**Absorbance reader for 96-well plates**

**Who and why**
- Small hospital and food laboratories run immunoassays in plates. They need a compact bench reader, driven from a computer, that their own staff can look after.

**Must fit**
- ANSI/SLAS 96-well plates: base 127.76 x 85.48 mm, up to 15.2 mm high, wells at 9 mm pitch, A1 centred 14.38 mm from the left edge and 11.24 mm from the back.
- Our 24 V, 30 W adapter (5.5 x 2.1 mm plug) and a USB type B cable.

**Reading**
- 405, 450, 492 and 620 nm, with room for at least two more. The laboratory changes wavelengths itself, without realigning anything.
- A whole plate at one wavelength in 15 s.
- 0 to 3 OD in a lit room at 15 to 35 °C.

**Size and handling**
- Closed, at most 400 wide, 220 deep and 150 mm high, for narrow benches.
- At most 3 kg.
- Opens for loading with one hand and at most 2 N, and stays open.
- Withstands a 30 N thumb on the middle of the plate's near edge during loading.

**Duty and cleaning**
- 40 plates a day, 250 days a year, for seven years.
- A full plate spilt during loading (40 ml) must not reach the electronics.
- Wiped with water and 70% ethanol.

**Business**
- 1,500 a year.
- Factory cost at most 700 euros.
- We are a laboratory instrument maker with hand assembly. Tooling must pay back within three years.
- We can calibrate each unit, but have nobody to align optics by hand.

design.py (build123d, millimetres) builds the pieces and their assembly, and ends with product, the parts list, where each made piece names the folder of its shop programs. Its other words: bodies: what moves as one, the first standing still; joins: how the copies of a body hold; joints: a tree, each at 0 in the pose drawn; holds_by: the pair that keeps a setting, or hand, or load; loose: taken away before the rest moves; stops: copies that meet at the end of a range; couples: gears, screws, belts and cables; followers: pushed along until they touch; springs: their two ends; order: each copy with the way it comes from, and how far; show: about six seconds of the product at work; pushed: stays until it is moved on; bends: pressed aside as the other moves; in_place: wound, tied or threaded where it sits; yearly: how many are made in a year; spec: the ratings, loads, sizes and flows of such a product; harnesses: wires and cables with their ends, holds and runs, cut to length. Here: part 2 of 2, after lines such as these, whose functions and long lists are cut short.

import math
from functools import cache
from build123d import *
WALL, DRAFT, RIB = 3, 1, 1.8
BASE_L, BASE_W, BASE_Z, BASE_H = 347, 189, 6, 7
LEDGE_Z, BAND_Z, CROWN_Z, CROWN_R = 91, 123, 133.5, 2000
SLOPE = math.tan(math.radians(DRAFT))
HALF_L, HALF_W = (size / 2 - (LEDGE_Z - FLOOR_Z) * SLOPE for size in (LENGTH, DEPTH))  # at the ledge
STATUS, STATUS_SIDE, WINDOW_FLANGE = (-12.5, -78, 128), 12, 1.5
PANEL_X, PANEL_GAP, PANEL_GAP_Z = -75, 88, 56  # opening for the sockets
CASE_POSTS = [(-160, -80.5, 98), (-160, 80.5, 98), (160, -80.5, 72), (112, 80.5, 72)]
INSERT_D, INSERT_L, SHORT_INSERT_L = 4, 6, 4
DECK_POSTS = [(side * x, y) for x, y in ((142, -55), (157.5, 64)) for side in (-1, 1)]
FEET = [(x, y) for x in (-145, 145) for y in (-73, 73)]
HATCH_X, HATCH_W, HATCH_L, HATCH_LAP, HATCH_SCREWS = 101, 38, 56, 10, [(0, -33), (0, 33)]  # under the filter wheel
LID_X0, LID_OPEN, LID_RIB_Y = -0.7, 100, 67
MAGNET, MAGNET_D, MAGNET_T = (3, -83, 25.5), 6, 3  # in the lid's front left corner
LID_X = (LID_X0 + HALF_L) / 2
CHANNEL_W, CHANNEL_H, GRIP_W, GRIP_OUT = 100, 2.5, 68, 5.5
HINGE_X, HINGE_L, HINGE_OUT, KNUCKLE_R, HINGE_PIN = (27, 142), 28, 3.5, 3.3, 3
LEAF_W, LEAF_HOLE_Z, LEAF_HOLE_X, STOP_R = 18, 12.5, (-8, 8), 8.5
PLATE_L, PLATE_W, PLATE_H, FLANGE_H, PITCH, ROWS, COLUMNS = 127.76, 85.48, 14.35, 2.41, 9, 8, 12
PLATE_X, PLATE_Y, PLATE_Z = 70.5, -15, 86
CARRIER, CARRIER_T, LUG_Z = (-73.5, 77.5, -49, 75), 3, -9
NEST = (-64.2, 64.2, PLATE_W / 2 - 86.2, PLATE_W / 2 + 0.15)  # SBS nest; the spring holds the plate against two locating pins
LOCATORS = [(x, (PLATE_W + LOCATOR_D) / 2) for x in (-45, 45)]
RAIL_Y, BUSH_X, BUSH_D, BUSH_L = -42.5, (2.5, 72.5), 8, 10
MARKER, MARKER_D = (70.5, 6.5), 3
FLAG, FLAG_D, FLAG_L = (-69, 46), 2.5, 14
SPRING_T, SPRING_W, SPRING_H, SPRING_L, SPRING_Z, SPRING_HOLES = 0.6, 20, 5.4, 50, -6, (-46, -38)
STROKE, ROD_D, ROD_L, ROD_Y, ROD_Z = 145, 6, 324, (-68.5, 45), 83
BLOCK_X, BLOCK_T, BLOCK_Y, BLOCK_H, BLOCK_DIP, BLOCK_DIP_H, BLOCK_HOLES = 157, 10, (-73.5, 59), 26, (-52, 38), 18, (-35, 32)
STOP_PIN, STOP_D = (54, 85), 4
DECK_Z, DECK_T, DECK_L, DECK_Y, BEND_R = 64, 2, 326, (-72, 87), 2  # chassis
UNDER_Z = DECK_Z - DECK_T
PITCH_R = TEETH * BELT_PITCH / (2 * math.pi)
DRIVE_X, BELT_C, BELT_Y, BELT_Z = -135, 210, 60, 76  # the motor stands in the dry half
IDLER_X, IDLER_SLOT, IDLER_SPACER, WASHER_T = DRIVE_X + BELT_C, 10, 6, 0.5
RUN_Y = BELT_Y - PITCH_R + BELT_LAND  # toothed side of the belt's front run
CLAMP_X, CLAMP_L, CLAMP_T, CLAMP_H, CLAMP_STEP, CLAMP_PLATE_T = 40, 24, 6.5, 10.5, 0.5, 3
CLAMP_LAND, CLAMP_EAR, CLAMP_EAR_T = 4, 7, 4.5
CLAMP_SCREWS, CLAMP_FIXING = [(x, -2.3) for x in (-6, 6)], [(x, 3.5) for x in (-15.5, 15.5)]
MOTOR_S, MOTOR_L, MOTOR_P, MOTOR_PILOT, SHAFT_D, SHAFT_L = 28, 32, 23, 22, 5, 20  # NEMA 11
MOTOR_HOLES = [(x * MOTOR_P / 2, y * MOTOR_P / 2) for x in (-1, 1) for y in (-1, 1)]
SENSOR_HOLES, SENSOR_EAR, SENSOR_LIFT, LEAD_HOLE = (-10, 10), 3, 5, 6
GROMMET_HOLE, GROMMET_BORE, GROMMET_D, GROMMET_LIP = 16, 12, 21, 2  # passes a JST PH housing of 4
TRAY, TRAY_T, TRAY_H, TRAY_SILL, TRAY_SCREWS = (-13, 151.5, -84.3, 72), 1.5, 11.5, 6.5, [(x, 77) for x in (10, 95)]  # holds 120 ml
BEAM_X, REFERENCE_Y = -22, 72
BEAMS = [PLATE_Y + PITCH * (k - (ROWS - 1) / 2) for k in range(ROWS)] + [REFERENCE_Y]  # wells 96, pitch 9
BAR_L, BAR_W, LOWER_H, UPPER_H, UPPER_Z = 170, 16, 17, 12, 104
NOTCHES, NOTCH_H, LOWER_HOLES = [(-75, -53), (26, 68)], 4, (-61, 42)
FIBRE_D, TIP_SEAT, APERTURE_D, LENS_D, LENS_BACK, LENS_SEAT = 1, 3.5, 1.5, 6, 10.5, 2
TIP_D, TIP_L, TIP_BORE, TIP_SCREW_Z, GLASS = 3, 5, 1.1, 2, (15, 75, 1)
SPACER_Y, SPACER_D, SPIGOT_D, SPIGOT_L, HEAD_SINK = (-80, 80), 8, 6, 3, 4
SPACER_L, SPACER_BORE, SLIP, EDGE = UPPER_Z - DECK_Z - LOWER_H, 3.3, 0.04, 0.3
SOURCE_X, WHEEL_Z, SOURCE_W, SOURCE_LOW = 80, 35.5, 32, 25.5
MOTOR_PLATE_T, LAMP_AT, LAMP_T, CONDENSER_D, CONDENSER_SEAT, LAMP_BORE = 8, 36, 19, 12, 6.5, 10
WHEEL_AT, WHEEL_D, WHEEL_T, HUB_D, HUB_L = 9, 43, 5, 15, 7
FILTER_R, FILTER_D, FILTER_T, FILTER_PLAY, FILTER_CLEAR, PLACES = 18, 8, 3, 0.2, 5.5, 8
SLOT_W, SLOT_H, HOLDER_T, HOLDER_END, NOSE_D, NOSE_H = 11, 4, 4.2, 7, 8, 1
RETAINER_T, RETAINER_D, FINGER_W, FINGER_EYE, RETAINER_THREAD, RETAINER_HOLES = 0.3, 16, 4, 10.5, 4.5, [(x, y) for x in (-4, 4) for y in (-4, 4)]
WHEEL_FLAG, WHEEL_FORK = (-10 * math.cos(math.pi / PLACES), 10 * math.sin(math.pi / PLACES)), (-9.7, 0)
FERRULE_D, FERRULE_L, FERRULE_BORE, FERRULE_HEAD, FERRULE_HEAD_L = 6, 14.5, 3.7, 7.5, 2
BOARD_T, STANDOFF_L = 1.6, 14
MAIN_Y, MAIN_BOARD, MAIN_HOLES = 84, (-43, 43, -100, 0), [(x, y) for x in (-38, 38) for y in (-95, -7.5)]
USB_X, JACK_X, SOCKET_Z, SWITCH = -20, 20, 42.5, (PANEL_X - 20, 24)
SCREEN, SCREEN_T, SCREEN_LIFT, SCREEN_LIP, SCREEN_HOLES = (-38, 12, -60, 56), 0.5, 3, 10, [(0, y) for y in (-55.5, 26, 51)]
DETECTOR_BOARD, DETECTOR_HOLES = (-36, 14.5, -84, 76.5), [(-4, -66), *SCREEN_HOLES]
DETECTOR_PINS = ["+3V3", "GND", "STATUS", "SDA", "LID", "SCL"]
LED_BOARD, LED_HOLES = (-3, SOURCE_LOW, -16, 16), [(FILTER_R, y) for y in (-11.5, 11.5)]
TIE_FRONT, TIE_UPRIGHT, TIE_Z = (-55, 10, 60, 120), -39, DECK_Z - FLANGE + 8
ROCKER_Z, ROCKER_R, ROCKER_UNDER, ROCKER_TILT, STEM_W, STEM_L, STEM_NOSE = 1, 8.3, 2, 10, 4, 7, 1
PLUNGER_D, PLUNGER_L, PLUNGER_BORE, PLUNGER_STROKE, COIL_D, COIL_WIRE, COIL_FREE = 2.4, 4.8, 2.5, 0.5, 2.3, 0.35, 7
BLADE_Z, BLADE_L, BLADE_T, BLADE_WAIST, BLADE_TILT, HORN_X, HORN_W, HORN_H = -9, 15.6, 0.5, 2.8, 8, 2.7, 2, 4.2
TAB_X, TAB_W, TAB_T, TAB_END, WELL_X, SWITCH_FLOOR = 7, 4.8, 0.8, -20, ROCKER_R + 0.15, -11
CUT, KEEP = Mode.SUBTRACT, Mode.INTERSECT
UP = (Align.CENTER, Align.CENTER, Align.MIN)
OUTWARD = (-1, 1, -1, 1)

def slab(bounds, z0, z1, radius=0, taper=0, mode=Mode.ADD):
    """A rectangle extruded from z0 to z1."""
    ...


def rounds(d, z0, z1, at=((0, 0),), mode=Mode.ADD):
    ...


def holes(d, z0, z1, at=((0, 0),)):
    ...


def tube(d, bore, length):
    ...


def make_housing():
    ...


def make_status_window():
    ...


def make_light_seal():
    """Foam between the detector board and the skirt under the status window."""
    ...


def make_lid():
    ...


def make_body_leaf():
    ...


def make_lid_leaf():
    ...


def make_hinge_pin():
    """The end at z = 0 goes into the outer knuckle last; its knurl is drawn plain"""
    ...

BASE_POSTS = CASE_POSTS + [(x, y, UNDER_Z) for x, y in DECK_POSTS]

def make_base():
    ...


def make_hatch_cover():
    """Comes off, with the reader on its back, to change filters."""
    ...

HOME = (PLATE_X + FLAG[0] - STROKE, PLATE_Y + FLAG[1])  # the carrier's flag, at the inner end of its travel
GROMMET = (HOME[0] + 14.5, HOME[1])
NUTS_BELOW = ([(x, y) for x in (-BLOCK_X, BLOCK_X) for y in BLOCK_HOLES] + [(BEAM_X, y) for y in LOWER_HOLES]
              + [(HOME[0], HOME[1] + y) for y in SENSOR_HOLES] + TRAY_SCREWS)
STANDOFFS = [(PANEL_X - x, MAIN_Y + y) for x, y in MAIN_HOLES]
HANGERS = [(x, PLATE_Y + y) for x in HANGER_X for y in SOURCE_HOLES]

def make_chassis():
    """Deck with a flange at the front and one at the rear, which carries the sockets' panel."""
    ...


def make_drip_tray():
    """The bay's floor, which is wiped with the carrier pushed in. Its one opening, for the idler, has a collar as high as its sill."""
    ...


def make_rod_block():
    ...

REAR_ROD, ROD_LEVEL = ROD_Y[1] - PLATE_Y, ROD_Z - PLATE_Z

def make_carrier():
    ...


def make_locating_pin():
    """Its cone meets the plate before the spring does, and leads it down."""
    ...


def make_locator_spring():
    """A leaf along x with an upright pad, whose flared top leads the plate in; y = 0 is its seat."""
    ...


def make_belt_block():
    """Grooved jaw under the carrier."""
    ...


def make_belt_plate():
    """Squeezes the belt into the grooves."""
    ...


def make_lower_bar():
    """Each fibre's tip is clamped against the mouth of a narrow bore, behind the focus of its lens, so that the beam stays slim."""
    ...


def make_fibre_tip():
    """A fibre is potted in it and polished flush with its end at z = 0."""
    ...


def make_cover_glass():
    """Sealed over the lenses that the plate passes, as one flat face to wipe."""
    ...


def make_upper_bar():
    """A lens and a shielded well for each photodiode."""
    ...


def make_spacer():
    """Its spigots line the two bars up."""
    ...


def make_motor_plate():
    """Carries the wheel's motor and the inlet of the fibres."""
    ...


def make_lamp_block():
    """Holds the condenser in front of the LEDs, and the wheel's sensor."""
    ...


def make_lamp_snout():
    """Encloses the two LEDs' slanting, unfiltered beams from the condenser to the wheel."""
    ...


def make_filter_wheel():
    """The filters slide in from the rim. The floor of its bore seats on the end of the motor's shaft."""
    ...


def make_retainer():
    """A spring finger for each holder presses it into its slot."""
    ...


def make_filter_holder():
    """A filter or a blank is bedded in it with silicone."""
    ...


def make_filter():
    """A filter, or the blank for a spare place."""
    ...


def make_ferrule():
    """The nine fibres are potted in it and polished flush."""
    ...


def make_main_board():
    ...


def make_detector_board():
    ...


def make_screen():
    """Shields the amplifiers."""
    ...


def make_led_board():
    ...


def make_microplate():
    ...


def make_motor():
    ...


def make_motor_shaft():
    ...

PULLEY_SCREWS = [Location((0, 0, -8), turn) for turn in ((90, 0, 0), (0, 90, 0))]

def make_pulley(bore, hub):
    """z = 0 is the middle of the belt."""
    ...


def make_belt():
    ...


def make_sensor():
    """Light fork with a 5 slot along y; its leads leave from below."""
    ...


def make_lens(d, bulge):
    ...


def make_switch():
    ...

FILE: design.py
def make_rocker():
    with BuildPart() as rocker:
        with BuildSketch(Plane.XZ):
            Circle(ROCKER_R)
            Polygon((0, 1.3), (-ROCKER_R, 2.8), (-ROCKER_R, -ROCKER_UNDER), (ROCKER_R, -ROCKER_UNDER), (ROCKER_R, 2.8), align=None, mode=KEEP)
        extrude(amount=5.5, both=True)
        Cylinder(0.6, 12.1, rotation=(90, 0, 0))
        stem = [side * STEM_W / 2 for side in OUTWARD]
        slab(stem, -STEM_L, 0)
        slab(stem, -STEM_L, -STEM_L - STEM_NOSE, taper=2 * ROCKER_TILT)
        holes(PLUNGER_BORE, -STEM_L - STEM_NOSE, 0)
    return rocker.part


def make_plunger():
    """The spring bears on z = 0; the ball end rides over the blade's knife edge and tips it."""
    with BuildPart() as plunger:
        rounds(PLUNGER_D, PLUNGER_D / 2 - PLUNGER_L, 0)
        with Locations((0, 0, PLUNGER_D / 2 - PLUNGER_L)):
            Sphere(PLUNGER_D / 2)
    return plunger.part


def make_contact_blade():
    """A seesaw about its knife edge. Should the contact stick, the rocker's stem throws it by a horn."""
    with BuildPart() as blade:
        with BuildSketch():
            Rectangle(BLADE_L, TAB_W)
            Rectangle(TAB_T + 0.2, TAB_W, mode=CUT)
            Rectangle(BLADE_L, BLADE_WAIST)
        extrude(amount=BLADE_T)
        for x in (-HORN_X - BLADE_T, HORN_X):
            slab((x, x + BLADE_T, -HORN_W / 2, HORN_W / 2), 0, HORN_H)  # lanced and bent up
    return blade.part


def make_screw(d, length, head_d, head_h, socket):
    with BuildPart() as screw:
        rounds(head_d, 0, head_h)
        fillet(screw.edges().sort_by(Axis.Z)[-1], 0.2 if head_h == d else 0.55 * head_h)
        rounds(d, -length, 0)
        with BuildSketch(Plane.XY.offset(head_h)):
            if socket:
                RegularPolygon(socket / 2, 6, major_radius=False)
            else:
                Rectangle(0.9 * d, 0.2 * d)
                Rectangle(0.2 * d, 0.9 * d)
        extrude(amount=-head_h / 2, mode=CUT)
    return screw.part


def make_set_screw(d, length, socket):
    with BuildPart() as screw:
        rounds(d, -length, 0)
        with BuildSketch():
            RegularPolygon(socket / 2, 6, major_radius=False)
        extrude(amount=-1.5, mode=CUT)
    return screw.part


def make_pin(d, length):
    with BuildPart() as pin:
        rounds(d, 0, length)
        chamfer(pin.edges().filter_by(GeomType.CIRCLE), d / 10)
    return pin.part


def make_clinch_nut():
    with BuildPart() as nut:
        rounds(6.3, 0, 1.5)
        rounds(4.2, -0.9, 0)
        holes(3, -0.9, 1.5)
    return nut.part


def make_lock_nut():
    with BuildPart() as nut:
        with BuildSketch():
            RegularPolygon(2.75, 6, major_radius=False)
        extrude(amount=2.4)
        rounds(5.2, 0, 4)
        holes(3, 0, 4)
    return nut.part


def make_grommet():
    with BuildPart() as grommet:
        rounds(GROMMET_D, 0, GROMMET_LIP)
        rounds(GROMMET_D, -DECK_T - GROMMET_LIP, -DECK_T)
        fillet(grommet.edges(), 0.7)
        rounds(GROMMET_HOLE, -DECK_T, 0)
        holes(GROMMET_BORE, -DECK_T - GROMMET_LIP, GROMMET_LIP)
    return grommet.part


def make_foot():
    with BuildPart() as foot:
        Cone(5, 6, BASE_Z, align=(Align.CENTER, Align.CENTER, Align.MAX))
    return foot.part


# ---- Places

FLIP, ALONG_X = Rot(180, 0, 0), Rot(0, 90, 0)
REAR_WALL = Location((0, HALF_W, LEDGE_Z), (DRAFT, 0, 0)) * Pos(0, HINGE_OUT, 0)
HINGE_AXIS = REAR_WALL.position
SWING = Pos(HINGE_AXIS) * Rot(-LID_OPEN, 0, 0) * Pos(-HINGE_AXIS)
BODY_LEAVES = [REAR_WALL * Pos(x, 0, 0) for x in HINGE_X]
LID_LEAVES = [SWING * place * Rot(0, 180, 0) for place in BODY_LEAVES]
LID = SWING * Pos(LID_X, 0, LEDGE_Z)
NESTED = Pos(PLATE_X, PLATE_Y, PLATE_Z)
CLAMP = Pos(CLAMP_X, RUN_Y, PLATE_Z - CARRIER_T)
CLAMP_PLATE = CLAMP * Location((0, -CLAMP_STEP, 0), (90, 0, 0))
DRIVE = Location((DRIVE_X, BELT_Y, UNDER_Z), (0, 0, 90))
PULLEY, IDLER = Pos(DRIVE_X, BELT_Y, BELT_Z), Pos(IDLER_X, BELT_Y, BELT_Z)
SOURCE = Pos(SOURCE_X, PLATE_Y, WHEEL_Z) * ALONG_X
WHEEL, LAMP = SOURCE * Pos(0, 0, WHEEL_AT), SOURCE * Pos(0, 0, LAMP_AT)
WHEEL_FACE = WHEEL * Pos(0, 0, HUB_L + WHEEL_T)
HOLDERS = [WHEEL_FACE * Rot(0, 0, 360 * k / PLACES) * Pos(FILTER_R, 0, -SLOT_H) for k in range(PLACES)]
HATCH = Pos(HATCH_X, PLATE_Y, BASE_Z) * FLIP
SENSORS = [Location((*HOME, DECK_Z + SENSOR_LIFT), (0, 0, 90)), LAMP * Pos(WHEEL_FORK) * FLIP]
LOWER, UPPER = Pos(BEAM_X, 0, DECK_Z), Pos(BEAM_X, 0, UPPER_Z)
MAIN = Location((PANEL_X, MAIN_Y, DECK_Z - STANDOFF_L), (0, 180, 0))
DETECTOR, LEDS = UPPER * Pos(0, 0, UPPER_H), LAMP * Pos(0, 0, LAMP_T)
POWER = Location((SWITCH[0], DECK_Y[1], SWITCH[1]), (-90, 0, 0))
ROCKER = POWER * Location((0, 0, ROCKER_Z), (0, -ROCKER_TILT, 0))  # switched on
BLADE = POWER * Location((0, 0, BLADE_Z), (0, BLADE_TILT, 0))
BALL_DROP = (ROCKER_Z - BLADE_Z) * math.cos(math.radians(BLADE_TILT)) - BLADE_T - PLUNGER_D / 2  # from the rocker's pivot, square to the blade
COIL_L = BALL_DROP / math.cos(math.radians(ROCKER_TILT + BLADE_TILT)) + PLUNGER_D / 2 - PLUNGER_L
PLUNGER = ROCKER * Pos(0, 0, -COIL_L)


def on(place, points, z):
    return [place * Pos(x, y, z) for x, y in points]


def leaf_screws(leaves):
    return [leaf * Location((x, WALL - HINGE_OUT, -LEAF_HOLE_Z), (-90, 0, 0)) for leaf in leaves for x in LEAF_HOLE_X]


if __name__ == "__main__":
    m3x6, m3x8, m3x10, m3x12, m3x25 = (make_screw(3, length, 5.6, 2.4, 0) for length in (6, 8, 10, 12, 25))
    m25 = {length: make_screw(2.5, length, 4.5, 2.5, 2) for length in (4, 6, 8, 10)}
    m2x4, m3x40, washer = make_screw(2, 4, 3.8, 2, 1.5), make_screw(3, 40, 5.5, 3, 2.5), tube(7, 3.2, WASHER_T)
    set4, set5, tip_screw = make_set_screw(3, 4, 1.5), make_set_screw(3, 5, 1.5), make_set_screw(2, 6, 0.9)
    motor, shaft, sensor, lens, disc = make_motor(), make_motor_shaft(), make_sensor(), make_lens(LENS_D, 0.96), make_filter()
    body_leaf, lid_leaf, hinge_pin, short_insert = make_body_leaf(), make_lid_leaf(), make_hinge_pin(), tube(INSERT_D, 3, -SHORT_INSERT_L)
    holder, tip, locating_pin, flag = make_filter_holder(), make_fibre_tip(), make_locating_pin(), make_pin(FLAG_D, FLAG_L)
    block, rod, stop_pin, bush, spacer = make_rod_block(), make_pin(ROD_D, ROD_L), make_pin(STOP_D, 14), tube(BUSH_D, ROD_D + 0.05, BUSH_L), make_spacer()
    foot, clinch, standoff, insert = make_foot(), make_clinch_nut(), tube(4.2, 3, STANDOFF_L), tube(INSERT_D, 3, -INSERT_L)
    assembly = Compound(children=[
        Location() * make_base(),  # Base-1
        *[Pos(x, y, BASE_Z) * foot for x, y in FEET],  # Foot
        Location() * make_housing(),  # Housing-1
        *[Pos(p) * FLIP * insert for p in CASE_POSTS],  # Insert
        *[Pos(x, y, z - WALL) * FLIP * m3x8 for x, y, z in BASE_POSTS],  # Base screw
        *[place * short_insert for place in on(HATCH, HATCH_SCREWS, 0)],  # Hatch insert
        HATCH * make_hatch_cover(),  # Hatch cover-1
        *[place * m3x6 for place in on(HATCH, HATCH_SCREWS, DECK_T)],  # Hatch screw
        Pos(STATUS) * make_status_window(),  # Status window-1
        Pos(*STATUS[:2], UPPER_Z + UPPER_H + BOARD_T) * make_light_seal(),  # Light seal-1
        LID * make_lid(),  # Lid-1
        SWING * Pos(0, 0, LEDGE_Z) * Pos(MAGNET) * ALONG_X * Cylinder(MAGNET_D / 2, MAGNET_T, align=UP),  # Lid magnet-1
        *[place * body_leaf for place in BODY_LEAVES],  # Body leaf
        *[place * lid_leaf for place in LID_LEAVES],  # Lid leaf
        *[place * Rot(0, 90 * side, 0) * Pos(0, 0, -HINGE_L / 2) * hinge_pin for place, side in zip(BODY_LEAVES, (1, -1))],  # Hinge pin
        *[place * Pos(0, 0, -WALL) * short_insert for place in leaf_screws(BODY_LEAVES + LID_LEAVES)],  # Hinge insert
        *[place * m3x6 for place in leaf_screws(BODY_LEAVES + LID_LEAVES)],  # Hinge screw
        Location() * make_chassis(),  # Chassis-1
        *[place * clinch for place in on(Pos(), DECK_POSTS, DECK_Z) + [p * FLIP for p in on(Pos(), NUTS_BELOW, UNDER_Z)]],  # Clinch nut
        *[Pos(x, y, DECK_Z) * FLIP * standoff for x, y in STANDOFFS],  # Standoff
        Pos(*GROMMET, DECK_Z) * make_grommet(),  # Grommet-1
        Pos(0, 0, DECK_Z) * make_drip_tray(),  # Drip tray-1
        *[place * m3x6 for place in on(Pos(), TRAY_SCREWS, DECK_Z + TRAY_T)],  # Tray screw
        *[Pos(x, 0, DECK_Z) * block for x in (-BLOCK_X, BLOCK_X)],  # Rod block
        *[Pos(x, y, DECK_Z + BLOCK_DIP_H) * m3x25 for x in (-BLOCK_X, BLOCK_X) for y in BLOCK_HOLES],  # Block screw
        *[Pos(side * ROD_L / 2, *STOP_PIN) * Rot(0, -90 * side, 0) * stop_pin for side in (-1, 1)],  # Stop pin
        *[Pos(-ROD_L / 2, y, ROD_Z) * ALONG_X * rod for y in ROD_Y],  # Guide rod
        *[Pos(x, y, ROD_Z + ROD_D / 2 + 4) * set4 for x in (-BLOCK_X, BLOCK_X) for y in ROD_Y],  # Rod set screw
        NESTED * make_carrier(),  # Carrier-1
        *[NESTED * Pos(x - BUSH_L / 2, REAR_ROD, ROD_LEVEL) * ALONG_X * bush for x in BUSH_X],  # Bush
        NESTED * Pos(*FLAG, CARRIER_T) * FLIP * flag,  # Carrier flag-1
        NESTED * Pos(*MARKER, -CARRIER_T) * make_pin(MARKER_D, 2 * CARRIER_T),  # Marker pin-1
        *[place * locating_pin for place in on(NESTED, LOCATORS, 0)],  # Locating pin
        NESTED * Pos(0, RAIL_Y, 0) * make_locator_spring(),  # Locator spring-1
        *[NESTED * Location((x, RAIL_Y + SPRING_T, SPRING_Z), (-90, 0, 0)) * m25[6] for x in SPRING_HOLES],  # Spring screw
        NESTED * make_microplate(),  # Microplate-1
        CLAMP * make_belt_block(),  # Belt block-1
        *[place * FLIP * m25[8] for place in on(CLAMP, CLAMP_FIXING, -CLAMP_EAR_T)],  # Belt block screw
        CLAMP_PLATE * make_belt_plate(),  # Belt plate-1
        *[place * FLIP * m25[10] for place in on(CLAMP_PLATE, CLAMP_SCREWS, -CLAMP_T - CLAMP_STEP)],  # Belt plate screw
        PULLEY * Pos(BELT_C / 2, 0, 0) * make_belt(),  # Belt-1
        DRIVE * motor,  # Drive motor-1
        DRIVE * shaft,  # Drive shaft-1
        *[place * m25[4] for place in on(DRIVE, MOTOR_HOLES, DECK_T)],  # Drive motor screw
        PULLEY * make_pulley(SHAFT_D, 7),  # Pulley-1
        *[PULLEY * place * Pos(0, 0, SHAFT_D / 2 + 5) * set5 for place in PULLEY_SCREWS],  # Pulley set screw
        IDLER * make_pulley(8.1, 0),  # Idler-1
        IDLER * Pos(0, 0, -4.5) * tube(8, 3.1, 9),  # Idler core-1
        IDLER * Pos(0, 0, -4.5 - IDLER_SPACER) * tube(6, 3.2, IDLER_SPACER),  # Idler spacer-1
        IDLER * Pos(0, 0, 4.5) * make_screw(3, 25, 5.7, 1.65, 2),  # Idler screw-1
        *[Pos(IDLER_X, BELT_Y, z) * washer for z in (DECK_Z, DECK_Z + WASHER_T, DECK_Z + 2 * WASHER_T, UNDER_Z - WASHER_T)],  # Idler washer
        Pos(IDLER_X, BELT_Y, UNDER_Z - WASHER_T) * FLIP * make_lock_nut(),  # Idler nut-1
        *[place * sensor for place in SENSORS],  # Home sensor
        *[SENSORS[0] * Pos(x, 0, -SENSOR_LIFT) * tube(6, 3.2, SENSOR_LIFT) for x in SENSOR_HOLES],  # Sensor spacer
        *[SENSORS[0] * Pos(x, 0, SENSOR_EAR) * m3x12 for x in SENSOR_HOLES],  # Deck sensor screw
        *[SENSORS[1] * Pos(x, 0, SENSOR_EAR) * m3x8 for x in SENSOR_HOLES],  # Wheel sensor screw
        LOWER * make_lower_bar(),  # Lower optical bar-1
        *[LOWER * Pos(0, y, NOTCH_H) * m3x8 for y in LOWER_HOLES],  # Bar screw
        *[LOWER * Pos(0, y, TIP_SEAT + LENS_BACK) * lens for y in BEAMS],  # Beam lens
        LOWER * Pos(0, PLATE_Y, LOWER_H) * make_cover_glass(),  # Cover glass-1
        *[LOWER * Pos(0, y, TIP_SEAT) * tip for y in BEAMS],  # Fibre tip
        *[LOWER * Location(((SLIP - TIP_D) / 2 - 6, y, TIP_SCREW_Z), (0, -90, 0)) * tip_screw for y in BEAMS],  # Tip set screw
        *[LOWER * Pos(0, y, LOWER_H) * spacer for y in SPACER_Y],  # Spacer
        UPPER * make_upper_bar(),  # Upper optical bar-1
        *[UPPER * Pos(0, y, LENS_SEAT) * lens for y in BEAMS],  # Detector lens
        *[UPPER * Pos(0, y, UPPER_H - HEAD_SINK) * m3x40 for y in SPACER_Y],  # Bridge screw
        SOURCE * make_motor_plate(),  # Motor plate-1
        SOURCE * motor,  # Wheel motor-1
        SOURCE * shaft,  # Wheel shaft-1
        *[place * m25[10] for place in on(SOURCE, MOTOR_HOLES, MOTOR_PLATE_T)],  # Wheel motor screw
        SOURCE * Pos(FILTER_R, 0, 0) * make_ferrule(),  # Fibre ferrule-1
        SOURCE * Pos(FILTER_R + FERRULE_D / 2 + 4, 0, MOTOR_PLATE_T / 2) * ALONG_X * set4,  # Set screw-1
        WHEEL * make_filter_wheel(),  # Filter wheel-1
        WHEEL * Location((0, -SHAFT_D / 2 - 4, HUB_L / 2), (90, 0, 0)) * set4,  # Set screw-2
        *[place * holder for place in HOLDERS],  # Filter holder
        *[place * Pos(0, 0, FILTER_PLAY) * disc for place in HOLDERS[::2]],  # Filter
        *[place * Pos(0, 0, FILTER_PLAY) * disc for place in HOLDERS[1::2]],  # Filter blank
        WHEEL_FACE * make_retainer(),  # Filter retainer-1
        *[place * m2x4 for place in on(WHEEL_FACE, RETAINER_HOLES, RETAINER_T)],  # Retainer screw
        WHEEL_FACE * Pos(*WHEEL_FLAG, -WHEEL_T) * flag,  # Wheel flag-1
        LAMP * make_lamp_block(),  # Lamp block-1
        LAMP * Pos(FILTER_R, 0, CONDENSER_SEAT) * FLIP * make_lens(CONDENSER_D, 2.84),  # Condenser-1
        LAMP * Pos(FILTER_R, 0, 0) * FLIP * make_lamp_snout(),  # Lamp snout-1
        *[place * m3x8 for place in on(Pos(), HANGERS, DECK_Z)],  # Hanger screw
        MAIN * make_main_board(),  # Main board-1
        DETECTOR * make_detector_board(),  # Detector board-1
        LEDS * make_led_board(),  # LED board-1
        *[place * m3x8 for board, at in ((MAIN, MAIN_HOLES), (LEDS, LED_HOLES), (DETECTOR, DETECTOR_HOLES[:1])) for place in on(board, at, BOARD_T)],  # Board screw
        *[place * tube(6, 3.2, SCREEN_LIFT) for place in on(DETECTOR, SCREEN_HOLES, BOARD_T)],  # Screen spacer
        DETECTOR * Pos(0, 0, BOARD_T + SCREEN_LIFT) * make_screen(),  # Screen-1
        *[place * m3x10 for place in on(DETECTOR, SCREEN_HOLES, BOARD_T + SCREEN_LIFT + SCREEN_T)],  # Screen screw
        POWER * make_switch(),  # Power switch-1
        ROCKER * make_rocker(),  # Rocker-1
        PLUNGER * make_plunger(),  # Rocker plunger-1
        PLUNGER * tube(COIL_D, COIL_D - 2 * COIL_WIRE, COIL_L),  # Rocker spring-1
        BLADE * make_contact_blade(),  # Contact blade-1
    ])


def copies(name, first, last=None):
    """Names from first to last, or from 1 to first."""
    return [f"{name}-{k}" for k in (range(first, last + 1) if last else range(1, first + 1))]


def put(names, way=None, travel=40):
    return {"put": names if isinstance(names, list) else [names], **({"from": list(way), "travel": travel} if way else {})}


def load_filter(k):
    """Beds a filter or a blank in its holder, and slides that into place k from the wheel's rim."""
    disc = f"{'Filter blank' if k % 2 else 'Filter'}-{k // 2 + 1}"
    return [{"group": f"filter {k + 1}", "steps": [put(f"Filter holder-{k + 1}"), put(disc, NX)]}, put(f"@filter {k + 1}", heading(HOLDERS[k], *X))]


def made(folder, material, finish, **more):
    return {"folder": folder, "material": material, "finish": finish, **more}


def unit(name, material, finish, grams, **more):
    return {"bought": name, "material": material, "finish": finish, "grams": grams, **more}


def thread(d, pitch, start, end):
    return {"male": False, "d": d, "pitch": pitch, "from": list(start), "to": list(end)}


def spot(place, *point):
    return list((place * Pos(*point)).position)


def heading(place, *way):
    return list((place * Pos(*way)).position - place.position)


X, Y, Z, NX, NY, NZ = (1, 0, 0), (0, 1, 0), (0, 0, 1), (-1, 0, 0), (0, -1, 0), (0, 0, -1)
GREY, ALU, BLACK_ALU = "#595b60 plastic", "aluminium 6061-T6", "#1d1d20 anodised"
STEPPER = "NEMA stepper motor 11, 28 x 32, round shaft 5, 24 V drive, 0.67 A, 0.06 N m"
MOTOR = unit(STEPPER, "laminated steel", "black paint", 106, threads=[thread(2.5, 0.45, (x, y, 0), (x, y, -2.5)) for x, y in MOTOR_HOLES])
SHAFT = unit(STEPPER, "stainless steel 303", "ground steel", 7)
IDLER_UNIT = "idler pulley GT2, 20 teeth, on ball bearings, bore 3"
SWITCH_UNIT = f"snap-in rocker switch 24 V 6 A, one pole, 3 N, for a 19.4 x 13 hole (inside: wire {COIL_WIRE}, free length {COIL_FREE}, 8 active coils, 2.6 N/mm)"
SWITCH_PARTS = ["Power switch-1", "Rocker-1", "Rocker plunger-1", "Rocker spring-1", "Contact blade-1"]
LENS = unit("singlet lens 6 mm, plano-convex, f 10 mm, glass", "glass", "clear glass", 0.14)
STANDARD = {
    "ISO7045 M3x6": ["Hinge screw", "Hatch screw", "Tray screw"], "ISO7045 M3x8": ["Base screw", "Wheel sensor screw", "Bar screw", "Hanger screw", "Board screw"],
    "ISO7045 M3x10": ["Screen screw"], "ISO7045 M3x12": ["Deck sensor screw"], "ISO7045 M3x25": ["Block screw"], "ISO7380 M3x25": ["Idler screw"],
    "ISO4762 M3x40": ["Bridge screw"], "ISO4762 M2x4": ["Retainer screw"], "ISO4762 M2.5x4": ["Drive motor screw"],
    "ISO4762 M2.5x6": ["Spring screw"], "ISO4762 M2.5x8": ["Belt block screw"], "ISO4762 M2.5x10": ["Wheel motor screw", "Belt plate screw"],
    "ISO4026 M2x6": ["Tip set screw"], "ISO4026 M3x4": ["Set screw", "Rod set screw"], "ISO4026 M3x5": ["Pulley set screw"],
    "ISO2338 4x14": ["Stop pin"], "ISO2338 2.5x14": ["Carrier flag", "Wheel flag"], "ISO2338 3x6": ["Marker pin"], "MAGNET 6x3": ["Lid magnet"],
    "CLINCH M3": ["Clinch nut"], "STANDOFF M3x14": ["Standoff"], "INSERT M3x6": ["Insert"], "INSERT M3x4": ["Hinge insert", "Hatch insert"], "FOOT 12x6": ["Foot"],
    "ISO7089 M3": ["Idler washer"], "ISO10511 M3": ["Idler nut"],
}  # the set screws, and the screws of motors, carrier and wheel, go in with thread-locker
LID_REAR = heading(LID_LEAVES[0], 0, 1, 0)
LID_GRIP = {"grip": "Lid-1", "at": spot(LID, 0, -HALF_W - GRIP_OUT / 2, 0), "hold": "Housing-1", "by": ["its weight"], "source": "worked"}
PLATE_GRIP = {"grip": "Microplate-1", "at": spot(NESTED, 0, 0, PLATE_H - 4), "hold": "Carrier-1", "by": [["Locator spring-1", "Microplate-1"]], "source": "worked"}


def socket(ref, board="Main board-1"):
    return {"board": board, "ref": ref}


def leads(copy, at, out, row, pitch=1.1):
    return {"on": copy, "by": "lead", "at": at, "out": out, "row": row, "pitch": pitch}


def ties(places, y, z):
    """Harnesses that pass the same bar share one tie; each lists its own"""
    return {f"t{x}": {"tie": "Chassis-1", "at": [x, y, z], "along": NX} for x in places}


def wires(a, b, nets, size, colours, amps):
    """Pin to pin, from pin 1 on."""
    return [[net, f"{a}.{k}", f"{b}.{k}", f"{size} {colour}", amps] for k, (net, colour) in enumerate(zip(nets, colours.split()), 1)]


def coils(k, a, b, amps):
    return wires(a, b, [f"{end}_{k}" for end in ("A1", "A2", "B1", "B2")], "AWG26", "black green red blue", amps)


def fork(k, ref, out, row, **end):
    """A sensor's own leads."""
    return {"name": f"Fork lead {k}", "after": "Power switch-1",
            "ends": {"fork": leads(f"Home sensor-{k}", spot(SENSORS[k - 1], 0, 0, 0), out, row, 0.9), ref: {**socket(ref), **end}},
            "wires": wires(ref, "fork", [f"FORK{k}", "FORKS", f"HOME{k}", "GND"], "AWG28", "red black white green", 0.01)}


def fibre(k, y, length):
    """One of the bundle's polymer fibres, from one polished face to the other."""
    angle, r = math.radians(45 * FIBRE_PLACES[k]), FERRULE_BORE / 2 - FIBRE_D / 2 if FIBRE_PLACES[k] >= 0 else 0
    place = [PLATE_Y - r * math.cos(angle), WHEEL_Z - FILTER_R + r * math.sin(angle)]
    mouth, potted = [SOURCE_X - FERRULE_HEAD_L, *place], FERRULE_L + FERRULE_HEAD_L - 5
    way = {"holds": {"potting": {"by": "glue", "on": "Fibre ferrule-1", "at": mouth, "along": NX}}, "runs": [["in", potted, "potting", length, "out"]]}
    if not r:  # the middle one lies among the others
        way = {"runs": [["in", potted + length, mouth, "out"]]}
    return {"name": f"Fibre {k + 1}", "after": "Tip set screw-1",
            "ends": {"in": {"on": "Fibre ferrule-1", "by": "ferrule", "at": [SOURCE_X + FERRULE_L, *place], "out": NX},
                     "out": {"on": f"Fibre tip-{k + 1}", "by": "ferrule", "at": [BEAM_X, y, DECK_Z + TIP_SEAT], "out": NZ}},
            **way, "cables": [{"kind": "polymer fibre", "d": FIBRE_D, "from": "in", "to": "out"}]}


FLANGE_Y = DECK_Y[0] + DECK_T
FIBRE_PLACES, FIBRE_LENGTHS = (0, 7, 1, 6, 2, -1, 5, 3, 4), (140, 140, 135, 135, 135, 135, 140, 140, 175)
HARNESSES = [
    {**fork(1, "J7", NZ, Y), "runs": [["fork", 85, [HOME[0] + 7, HOME[1], DECK_Z + 3.5], [*GROMMET, DECK_Z - 1], [GROMMET[0] + 2, 26, 42], "J7"]]},
    {**fork(2, "J8", X, Z, fitted_in_place=True), "holds": ties(TIE_FRONT, FLANGE_Y + 1.1, TIE_Z),
     "runs": [{"via": ["fork", 90, [142, -25, 47], [131, -55, 52], "t120"], "cover": "sleeve"}, ["t120", 60, "t60", 50, "t10", 65, "t-55", 95, "J8"]]},
    {"name": "Source loom", "after": "Power switch-1",
     "ends": {"motor": leads("Wheel motor-1", spot(SOURCE, 0, -MOTOR_S / 2, 4 - MOTOR_L), NY, Z), "lamp": socket("J1", "LED board-1"),
              "J5": socket("J5"), "J9": socket("J9")},
     "holds": {**ties(TIE_FRONT, FLANGE_Y + 3.8, TIE_Z), "y": {"at": [-66, -45, 30], "along": Y}},
     "runs": [["lamp", 80, [151, -28, 34], [130, -48, 45], "t120", 60, "t60", 50, "t10", 65, "t-55", 42, "y", 68, "J9"],
              ["motor", 70, [42, -55, 42], "t10"], ["y", 52, "J5"]],
     "wires": coils(2, "J5", "motor", 0.31) + wires("J9", "lamp", ["+5V", "WHITE", "VIOLET"], "AWG26", "red white violet", 0.13)},
    {"name": "Drive lead", "after": "Power switch-1",
     "ends": {"motor": leads("Drive motor-1", spot(DRIVE, 0, -MOTOR_S / 2, 4 - MOTOR_L), X, Y), "J4": socket("J4")},
     "runs": [["motor", 100, [-70, 58, 28], "J4"]], "wires": coils(1, "J4", "motor", 0.63)},
    {"name": "Detector lead", "after": "Power switch-1", "ends": {"head": socket("J1", "Detector board-1"), "J6": socket("J6")},
     "holds": {"t": {"tie": "Chassis-1", "at": [TIE_UPRIGHT, DECK_Y[0] - 1.6, TIE_Z], "along": NZ}},
     "runs": [{"via": ["head", 58, [TIE_UPRIGHT, -81, 80], "t", 100, [-52, -45, 24], "J6"], "cover": "sleeve"}],
     "wires": wires("J6", "head", DETECTOR_PINS, "AWG28", "red black green yellow blue white", 0.03)},
    {"name": "Switch lead", "after": "Power switch-1",
     "ends": {"switch": {"on": "Power switch-1", "by": "spade 4.8", "at": spot(POWER, TAB_X / 2, 0, -16), "out": NY, "row": X, "pitch": TAB_X}, "J2": socket("J2")},
     "runs": [["switch", 50, "J2"]], "wires": wires("J2", "switch", ["FUSED", "SWITCHED"], "AWG24", "red orange", 0.75)},
    *[fibre(k, y, length) for k, (y, length) in enumerate(zip(BEAMS, FIBRE_LENGTHS))],
]

product = {
    "name": "Eight-channel absorbance reader for 96-well plates",
    "yearly": 1500,
    "pieces": {
        "Base": made("base", "PC-ABS", GREY),
        "Housing": made("housing", "PC-ABS", GREY),
        "Lid": made("lid", "PC-ABS", GREY),
        "Status window": made("status_window", "PC", "#8fd130 plastic"),
        "Body leaf": made("body_leaf", "PA6-GF30", "black plastic"),
        "Lid leaf": made("lid_leaf", "PA6-GF30", "black plastic"),
        "Hinge pin": made("hinge_pin", "stainless steel 303", "stainless steel"),
        "Hatch cover": made("hatch_cover", "aluminium 5052-H32", BLACK_ALU),
        "Drip tray": made("drip_tray", "PP", "black plastic"),
        "Light seal": made("light_seal", "foam", "black foam"),
        "Chassis": made("chassis", "aluminium 5052-H32", BLACK_ALU),
        "Rod block": made("rod_block", ALU, "#55565a anodised"),
        "Carrier": made("carrier", ALU, BLACK_ALU),
        "Locator spring": made("locator_spring", "stainless spring steel 301", "stainless steel", flexible=True),
        "Locating pin": made("locating_pin", "stainless steel 303", "stainless steel"),
        "Belt block": made("belt_block", ALU, "aluminium"),
        "Belt plate": made("belt_plate", "stainless steel 304", "stainless steel"),
        "Lower optical bar": made("lower_bar", ALU, BLACK_ALU),
        "Upper optical bar": made("upper_bar", ALU, BLACK_ALU),
        "Spacer": made("spacer", ALU, BLACK_ALU),
        "Motor plate": made("motor_plate", ALU, BLACK_ALU),
        "Lamp block": made("lamp_block", ALU, BLACK_ALU),
        "Filter wheel": made("filter_wheel", ALU, BLACK_ALU),
        "Lamp snout": made("lamp_snout", ALU, BLACK_ALU),
        "Filter retainer": made("filter_retainer", "stainless spring steel 301", "stainless steel", flexible=True),
        "Filter holder": made("filter_holder", "ABS", "black plastic"),

        "Filter blank": made("filter_blank", "ABS", "black plastic"),
        "Fibre ferrule": made("fibre_ferrule", "brass C360", "brass"),
        "Fibre tip": made("fibre_tip", "brass C360", "brass"),
        "Cover glass": made("cover_glass", "soda-lime glass", "clear glass"),
        "Screen": made("screen", "stainless steel 304", "stainless steel"),
        "Main board": made("main_board", "FR4", "green plastic"),
        "Detector board": made("detector_board", "FR4", "green plastic"),
        "LED board": made("led_board", "FR4", "green plastic"),
        "Microplate": unit("96-well microplate, flat bottom, ANSI/SLAS", "PS medical", "clear #ffd23c", 55, prop=True,
                           inside="#f0b820 plastic"),
        "Guide rod": unit("hardened and ground shaft 6 h6 x 324", "stainless steel 420", "chrome", 72),
        "Bush": unit("plain bush 6 x 8 x 10, plastic", "filled pa6 with solid lubricant", "dark grey plastic", 0.3),  # oversize until pressed in
        "Drive motor": MOTOR, "Drive shaft": SHAFT, "Wheel motor": MOTOR, "Wheel shaft": SHAFT,
        "Pulley": unit("toothed pulley GT2 z20 with a tapped hub, for a 5 shaft", "aluminium 6061", "aluminium", 6,
                       threads=[thread(3, 0.5, spot(place, 0, 0, SHAFT_D / 2), spot(place, 0, 0, 8)) for place in PULLEY_SCREWS]),
        "Idler": unit(IDLER_UNIT, "aluminium 6061", "aluminium", 3),
        "Idler core": unit(IDLER_UNIT, "bearing steel 100Cr6", "ground steel", 2),
        "Idler spacer": unit("aluminium round spacer M3 x 6, plain, outside 6", "aluminium 6061", "aluminium", 0.3),
        "Screen spacer": unit("aluminium round spacer M3 x 3, plain, outside 6", "aluminium 6061", "aluminium", 0.16),
        "Sensor spacer": unit("round spacer M3 x 5, bore 3.2, outside 6, nylon", "pa66", "black plastic", 0.12),
        "Grommet": unit("rubber grommet for a 16 mm hole, 16 x 12, 2 mm panel", "rubber", "black rubber", 1.4, flexible=True),
        "Belt": unit("timing belt round-tooth 2 mm, 6 wide, endless, 460 long", "rubber", "black rubber", 3.4, flexible=True),
        "Home sensor": unit("slotted light fork 3.3 V, slot 5, with four leads", "PC", "black plastic", 2),
        "Beam lens": LENS, "Detector lens": LENS,
        "Condenser": unit("singlet lens 12 mm, plano-convex, f 15 mm, glass", "glass", "clear glass", 0.86),
        "Filter": unit("interference filter 8 x 3, band 10 nm, at 405, 450, 492 or 620 nm", "glass", "clear glass", 0.4),  # one of each
        "Power switch": unit(SWITCH_UNIT, "pa66", "black plastic", 2.4),
        "Rocker": unit(SWITCH_UNIT, "pa66", "black plastic", 0.9),
        "Rocker plunger": unit(SWITCH_UNIT, "acetal (POM)", "white plastic", 0.03),
        "Rocker spring": unit(SWITCH_UNIT, "spring steel", "steel", 0.05),
        "Contact blade": unit(SWITCH_UNIT, "brass C260", "silver", 0.35),
        **{name: {"bought": size} for size, names in STANDARD.items() for name in names},
    },
    "bodies": {
        "frame": [],
        "lid": ["Lid-1", "Lid magnet-1", *copies("Lid leaf", 2), *copies("Hinge insert", 5, 8), *copies("Hinge screw", 5, 8)],
        "carrier": ["Carrier-1", *copies("Bush", 2), "Carrier flag-1", "Marker pin-1", *copies("Locating pin", 2), "Locator spring-1", *copies("Spring screw", 2),
                    "Belt block-1", "Belt plate-1", *copies("Belt block screw", 2), *copies("Belt plate screw", 2)],
        "plate": ["Microplate-1"],
        "pulley": ["Drive shaft-1", "Pulley-1", *copies("Pulley set screw", 2)],
        "idler": ["Idler-1"],
        "wheel": ["Wheel shaft-1", "Filter wheel-1", "Set screw-2", *copies("Filter", 4), *copies("Filter blank", 4), "Filter retainer-1",
                  *copies("Filter holder", PLACES), *copies("Retainer screw", 4), "Wheel flag-1"],
        "rocker": ["Rocker-1", "Rocker spring-1"],
        "plunger": ["Rocker plunger-1"],
        "blade": ["Contact blade-1"],
    },
    "joins": [
        *[[name, "Base-1", "glue"] for name in copies("Foot", 4)],
        *[[name, "Housing-1", "press"] for name in copies("Insert", 4) + copies("Hinge insert", 4)],  # all inserts are set in hot
        *[[name, "Lid-1", "press"] for name in copies("Hinge insert", 5, 8)],
        *[[name, "Base-1", "press"] for name in copies("Hatch insert", 2)],
        *[[name, "Chassis-1", "press"] for name in copies("Clinch nut", 14) + copies("Standoff", 4)],
        *[[f"{a}-{k}", f"{b}-{k}", "press"] for a, b in (("Hinge pin", "Body leaf"), ("Stop pin", "Rod block")) for k in (1, 2)],
        *[[name, "Carrier-1", "press"] for name in copies("Bush", 2) + copies("Locating pin", 2) + ["Carrier flag-1", "Marker pin-1"]],
        *[[name, "Lower optical bar-1", "glue"] for name in copies("Beam lens", len(BEAMS)) + ["Cover glass-1"]],
        *[[name, "Upper optical bar-1", "glue"] for name in copies("Detector lens", len(BEAMS))],
        *[[f"{name}-{k + 1}", f"Filter holder-{2 * k + first}", "glue"] for name, first in (("Filter", 1), ("Filter blank", 2)) for k in range(4)],
        *[[name, "Filter retainer-1", "snap"] for name in copies("Filter holder", PLACES)],
        ["Condenser-1", "Lamp block-1", "glue"], ["Lamp snout-1", "Lamp block-1", "glue"], ["Status window-1", "Housing-1", "glue"],
        ["Light seal-1", "Detector board-1", "glue"], ["Lid magnet-1", "Lid-1", "glue"],
        ["Wheel flag-1", "Filter wheel-1", "press"], ["Power switch-1", "Chassis-1", "snap"],
    ],
    "joints": [  # the steppers' standstill current holds the carrier and the wheel
        {"name": "lid", "type": "hinge", "on": "frame", "moves": "lid", "at": spot(REAR_WALL, LID_X, 0, 0), "axis": X, "range": [0, LID_OPEN]},
        {"name": "carrier", "type": "slide", "on": "frame", "moves": "carrier", "at": spot(NESTED, BUSH_X[0], REAR_ROD, ROD_LEVEL), "axis": NX, "range": [0, STROKE]},
        {"name": "plate", "type": "slide", "on": "carrier", "moves": "plate", "at": spot(NESTED, 0, 0, 0), "axis": Z, "range": [0, 200], "loose": True},
        {"name": "drive", "type": "hinge", "on": "frame", "moves": "pulley", "at": spot(PULLEY, 0, 0, 0), "axis": NZ, "range": [0, math.degrees(STROKE / PITCH_R)]},
        {"name": "idler", "type": "hinge", "on": "frame", "moves": "idler", "at": spot(IDLER, 0, 0, 0), "axis": NZ},
        {"name": "wheel", "type": "hinge", "on": "frame", "moves": "wheel", "at": spot(WHEEL, 0, 0, 0), "axis": X},
        {"name": "power", "type": "hinge", "on": "frame", "moves": "rocker", "at": spot(ROCKER, 0, 0, 0), "axis": heading(POWER, *Y), "range": [0, 2 * ROCKER_TILT],
         "holds_by": ["Rocker plunger-1", "Contact blade-1"]},
        {"name": "plunger", "type": "slide", "on": "rocker", "moves": "plunger", "at": spot(PLUNGER, 0, 0, 0), "axis": heading(ROCKER, *Z), "range": [0, PLUNGER_STROKE]},
        {"name": "blade", "type": "hinge", "on": "frame", "moves": "blade", "at": spot(BLADE, 0, 0, 0), "axis": heading(POWER, *NY), "range": [0, 2 * BLADE_TILT]},
    ],
    "stops": [
        {"joint": "lid", "at": 0, "between": ["Lid leaf-1", "Body leaf-1"]}, {"joint": "lid", "at": LID_OPEN, "between": ["Lid-1", "Housing-1"]},
        {"joint": "carrier", "at": 0, "between": ["Carrier-1", "Stop pin-2"]}, {"joint": "carrier", "at": STROKE, "between": ["Carrier-1", "Stop pin-1"]},
        *[{"joint": "power", "at": end, "between": ["Rocker-1", "Power switch-1"]} for end in (0, 2 * ROCKER_TILT)],
        *[{"joint": "blade", "at": end, "between": ["Contact blade-1", "Power switch-1"]} for end in (0, 2 * BLADE_TILT)],
    ],
    "followers": [
        {"joint": "blade", "between": ["Contact blade-1", "Rocker-1"], "pushed": True},  # the plunger tips it ahead of the stem
        {"joint": "plunger", "between": ["Rocker plunger-1", "Contact blade-1"], "toward": -1},
    ],
    "springs": [{"copy": "Rocker spring-1", "from": ["plunger", spot(PLUNGER, 0, 0, 0)], "to": ["rocker", spot(ROCKER, 0, 0, 0)]}],
    "couples": [
        {"follows": "idler", "drive": "drive", "between": ["Idler-1", "Pulley-1"], "belt": "Belt-1"},
        {"follows": "carrier", "drive": "drive", "ratio": math.radians(PITCH_R), "between": ["Belt block-1", "Pulley-1"], "belt": "Belt-1"},
    ],
    "bends": [["Locator spring-1", "Microplate-1"]],
    "harnesses": HARNESSES,
    "order": [
        put("Base-1"), put(copies("Foot", 4) + copies("Hatch insert", 2), NZ),
        {"group": "chassis", "steps": [
            put("Chassis-1"), put(copies("Clinch nut", 4) + copies("Standoff", 4), Z), put(copies("Clinch nut", 5, 14), NZ, 70),
            put("Grommet-1", Z), put(["Drive motor-1", "Drive shaft-1"], NZ, 80), put(copies("Drive motor screw", 4), Z),
            put("Pulley-1", Z), put("Pulley set screw-1", NY, 140), put("Pulley set screw-2", X, 80),
            {"group": "filter drive", "steps": [
                put("Motor plate-1"), put(["Wheel motor-1", "Wheel shaft-1"], NX), put(copies("Wheel motor screw", 4), X),
                {"group": "wheel", "steps": [
                    put("Filter wheel-1"), put("Wheel flag-1", X), put("Filter retainer-1", X), put(copies("Retainer screw", 4), X),
                    *[step for k in range(1, PLACES) for step in load_filter(k)]]},
                put("@wheel", X), put("Set screw-2", NY)]},
            put("@filter drive", NZ, 70), put(copies("Hanger screw", 2), Z),
            {"group": "lamp", "steps": [
                put("Lamp block-1"), put("Condenser-1", NX), put("Lamp snout-1", NX), put("Home sensor-2", NX), put(copies("Wheel sensor screw", 2), NX),
                put("LED board-1", X), put(copies("Board screw", 5, 6), X)]},
            {"put": ["@lamp"], "path": [[6, 0, 0], [0, 0, -70]]}, put(copies("Hanger screw", 3, 4), Z),
            put("Drip tray-1", Z), put(copies("Tray screw", 2), Z),
            *[put(name, Z) for name in copies("Idler washer", 3)], put("Idler spacer-1", Z), put(["Idler-1", "Idler core-1"], Z),
            put("Idler screw-1", Z), put("Idler washer-4", NZ, 60), put("Idler nut-1", NZ, 60),
            {"group": "lower bar", "steps": [put("Lower optical bar-1"), put(copies("Beam lens", len(BEAMS)), Z), put("Cover glass-1", Z)]},
            put("@lower bar", Z), put(copies("Bar screw", 2), Z),
            put("Fibre ferrule-1", NX, 60), put("Set screw-1", NZ),  # the bundle comes potted, polished and tested; its ten ends plug in
            put(copies("Fibre tip", len(BEAMS)), NZ, 70), put(copies("Tip set screw", len(BEAMS)), NX),
            put(copies("Sensor spacer", 2), Z), put("Home sensor-1", Z), put(copies("Deck sensor screw", 2), Z),
            {"put": ["Belt-1"], "in_place": "threaded"},  # laid over the flanges; the idler's nut and the clamp are tightened after the slide is on
            {"group": "slide", "steps": [
                put("Carrier-1"), put("Bush-1", NX, 90), put("Bush-2", X), put(["Carrier flag-1", "Marker pin-1", *copies("Locating pin", 2)], Z),
                {"put": ["Locator spring-1"], "path": [[0, 12, 0], [0, 0, -30]]}, put(copies("Spring screw", 2), Y, 140),
                put("Belt block-1", NZ), put(copies("Belt block screw", 2), NZ), put("Belt plate-1", NZ), put(copies("Belt plate screw", 2), Y),
                put(copies("Guide rod", 2), X, 340),
                {"group": "left end", "steps": [put("Rod block-1"), put("Stop pin-1", X)]}, put("@left end", NX),
                {"group": "right end", "steps": [put("Rod block-2"), put("Stop pin-2", NX)]}, put("@right end", X)]},
            put("@slide", Z), put(copies("Block screw", 4), Z), put(copies("Rod set screw", 4), Z), put(copies("Spacer", 2), Z),
            {"group": "upper bar", "steps": [put("Upper optical bar-1"), put(copies("Detector lens", len(BEAMS)), Z)]},
            put("@upper bar", Z), put(copies("Bridge screw", 2), Z, 60), put("Detector board-1", Z), put("Board screw-7", Z),
            put(["Light seal-1", *copies("Screen spacer", 3)], Z), put("Screen-1", Z), put(copies("Screen screw", 3), Z),
            {"put": ["Main board-1"], "path": [[0, -6, 0], [0, 0, -60]]}, put(copies("Board screw", 4), NZ, 60),
            put(SWITCH_PARTS, Y)]},
        put("@chassis", Z, 110), put(copies("Base screw", 5, 8), NZ, 80),
        {"group": "cover", "steps": [
            put("Housing-1"), put(copies("Insert", 4), NZ, 110), put(copies("Hinge insert", 4), Y), put("Status window-1", NZ, 140),
            {"group": "lid", "steps": [
                put("Lid-1"), put("Lid magnet-1", heading(LID, *NZ)), put(copies("Hinge insert", 5, 8), LID_REAR),
                put(copies("Lid leaf", 2), LID_REAR), put(copies("Hinge screw", 5, 8), LID_REAR),
                put(copies("Body leaf", 2), NZ), put("Hinge pin-1", NX, 60), put("Hinge pin-2", X, 60)]},
            put("@lid", Y), put(copies("Hinge screw", 4), (0, 1, SLOPE))]},
        put("@cover", Z, 130), put(copies("Base screw", 4), NZ, 110),
        *load_filter(0), put("Hatch cover-1", NZ), put(copies("Hatch screw", 2), NZ),
        put("Microplate-1", Z),
    ],
    "spec": {
        "size": [BASE_L, None, None], "grams": 2600, "volts": 24, "watts": 18, "range_c": [15, 35],
        "mates": [["Carrier-1", "SBS nest"], ["Microplate-1", "SBS plate"], ["Microplate-1", "wells 96"], ["Lower optical bar-1", "pitch 9"]],
        "wetted": ["Microplate-1"], "meets": ["water", "ethanol"],
        "work": [{"drive": "drive", "by": "motor", "out": "carrier", "travel": STROKE, "newtons": 2, "rated": 30}],  # half the holding torque
        "loads": [{"on": "Carrier-1", "newtons": 30, "way": NZ, "at": spot(NESTED, 0, NEST[2], 0)}],
        "acts": [
            {"act": "key press", "joint": "power", "from": 2 * ROCKER_TILT, "to": 0, "grip": "Rocker-1", "at": spot(ROCKER, -7.5, 0, 2.65), "hold": "Housing-1",
             "by": ["Rocker spring-1", ["Rocker plunger-1", "Contact blade-1"]], "curve": [[2 * ROCKER_TILT, 3], [12, 2.3], [8, 0], [0, -0.8]], "source": "worked"},
            {"act": "open the lid", "joint": "lid", "from": LID_OPEN, "to": 0, **LID_GRIP, "curve": [[LID_OPEN, 0.9], [60, 0.55], [24, 0], [0, -0.4]]},
            {"act": "plate in nest", "joint": "plate", "from": 30, "to": 0, **PLATE_GRIP, "curve": [[30, -0.5], [3.5, -0.5], [2.3, 1.5], [1.8, 0.8], [0, 0.8]]},
            {"act": "shut the lid", "joint": "lid", "from": 0, "to": LID_OPEN, **LID_GRIP, "curve": [[0, 0.4], [24, 0], [60, -0.55], [LID_OPEN, -0.9]]},
            {"act": "take the plate out", "joint": "plate", "from": 0, "to": 30, **PLATE_GRIP, "curve": [[0, 1.8], [1.8, 1.8], [3, 0.5], [30, 0.5]]},
        ],
    },
    "show": [
        {"move": {"lid": LID_OPEN}, "seconds": 0.8}, {"light": True, "seconds": 0.2},
        {"move": {"drive": 1280, "wheel": 90}, "seconds": 1, "steady": True}, {"move": {"lid": 0}, "seconds": 1.2},
        {"move": {"lid": LID_OPEN}, "seconds": 1.2}, {"move": {"drive": 0}, "seconds": 0.8, "steady": True}, {"move": {"lid": 0}, "seconds": 1},
    ],
}
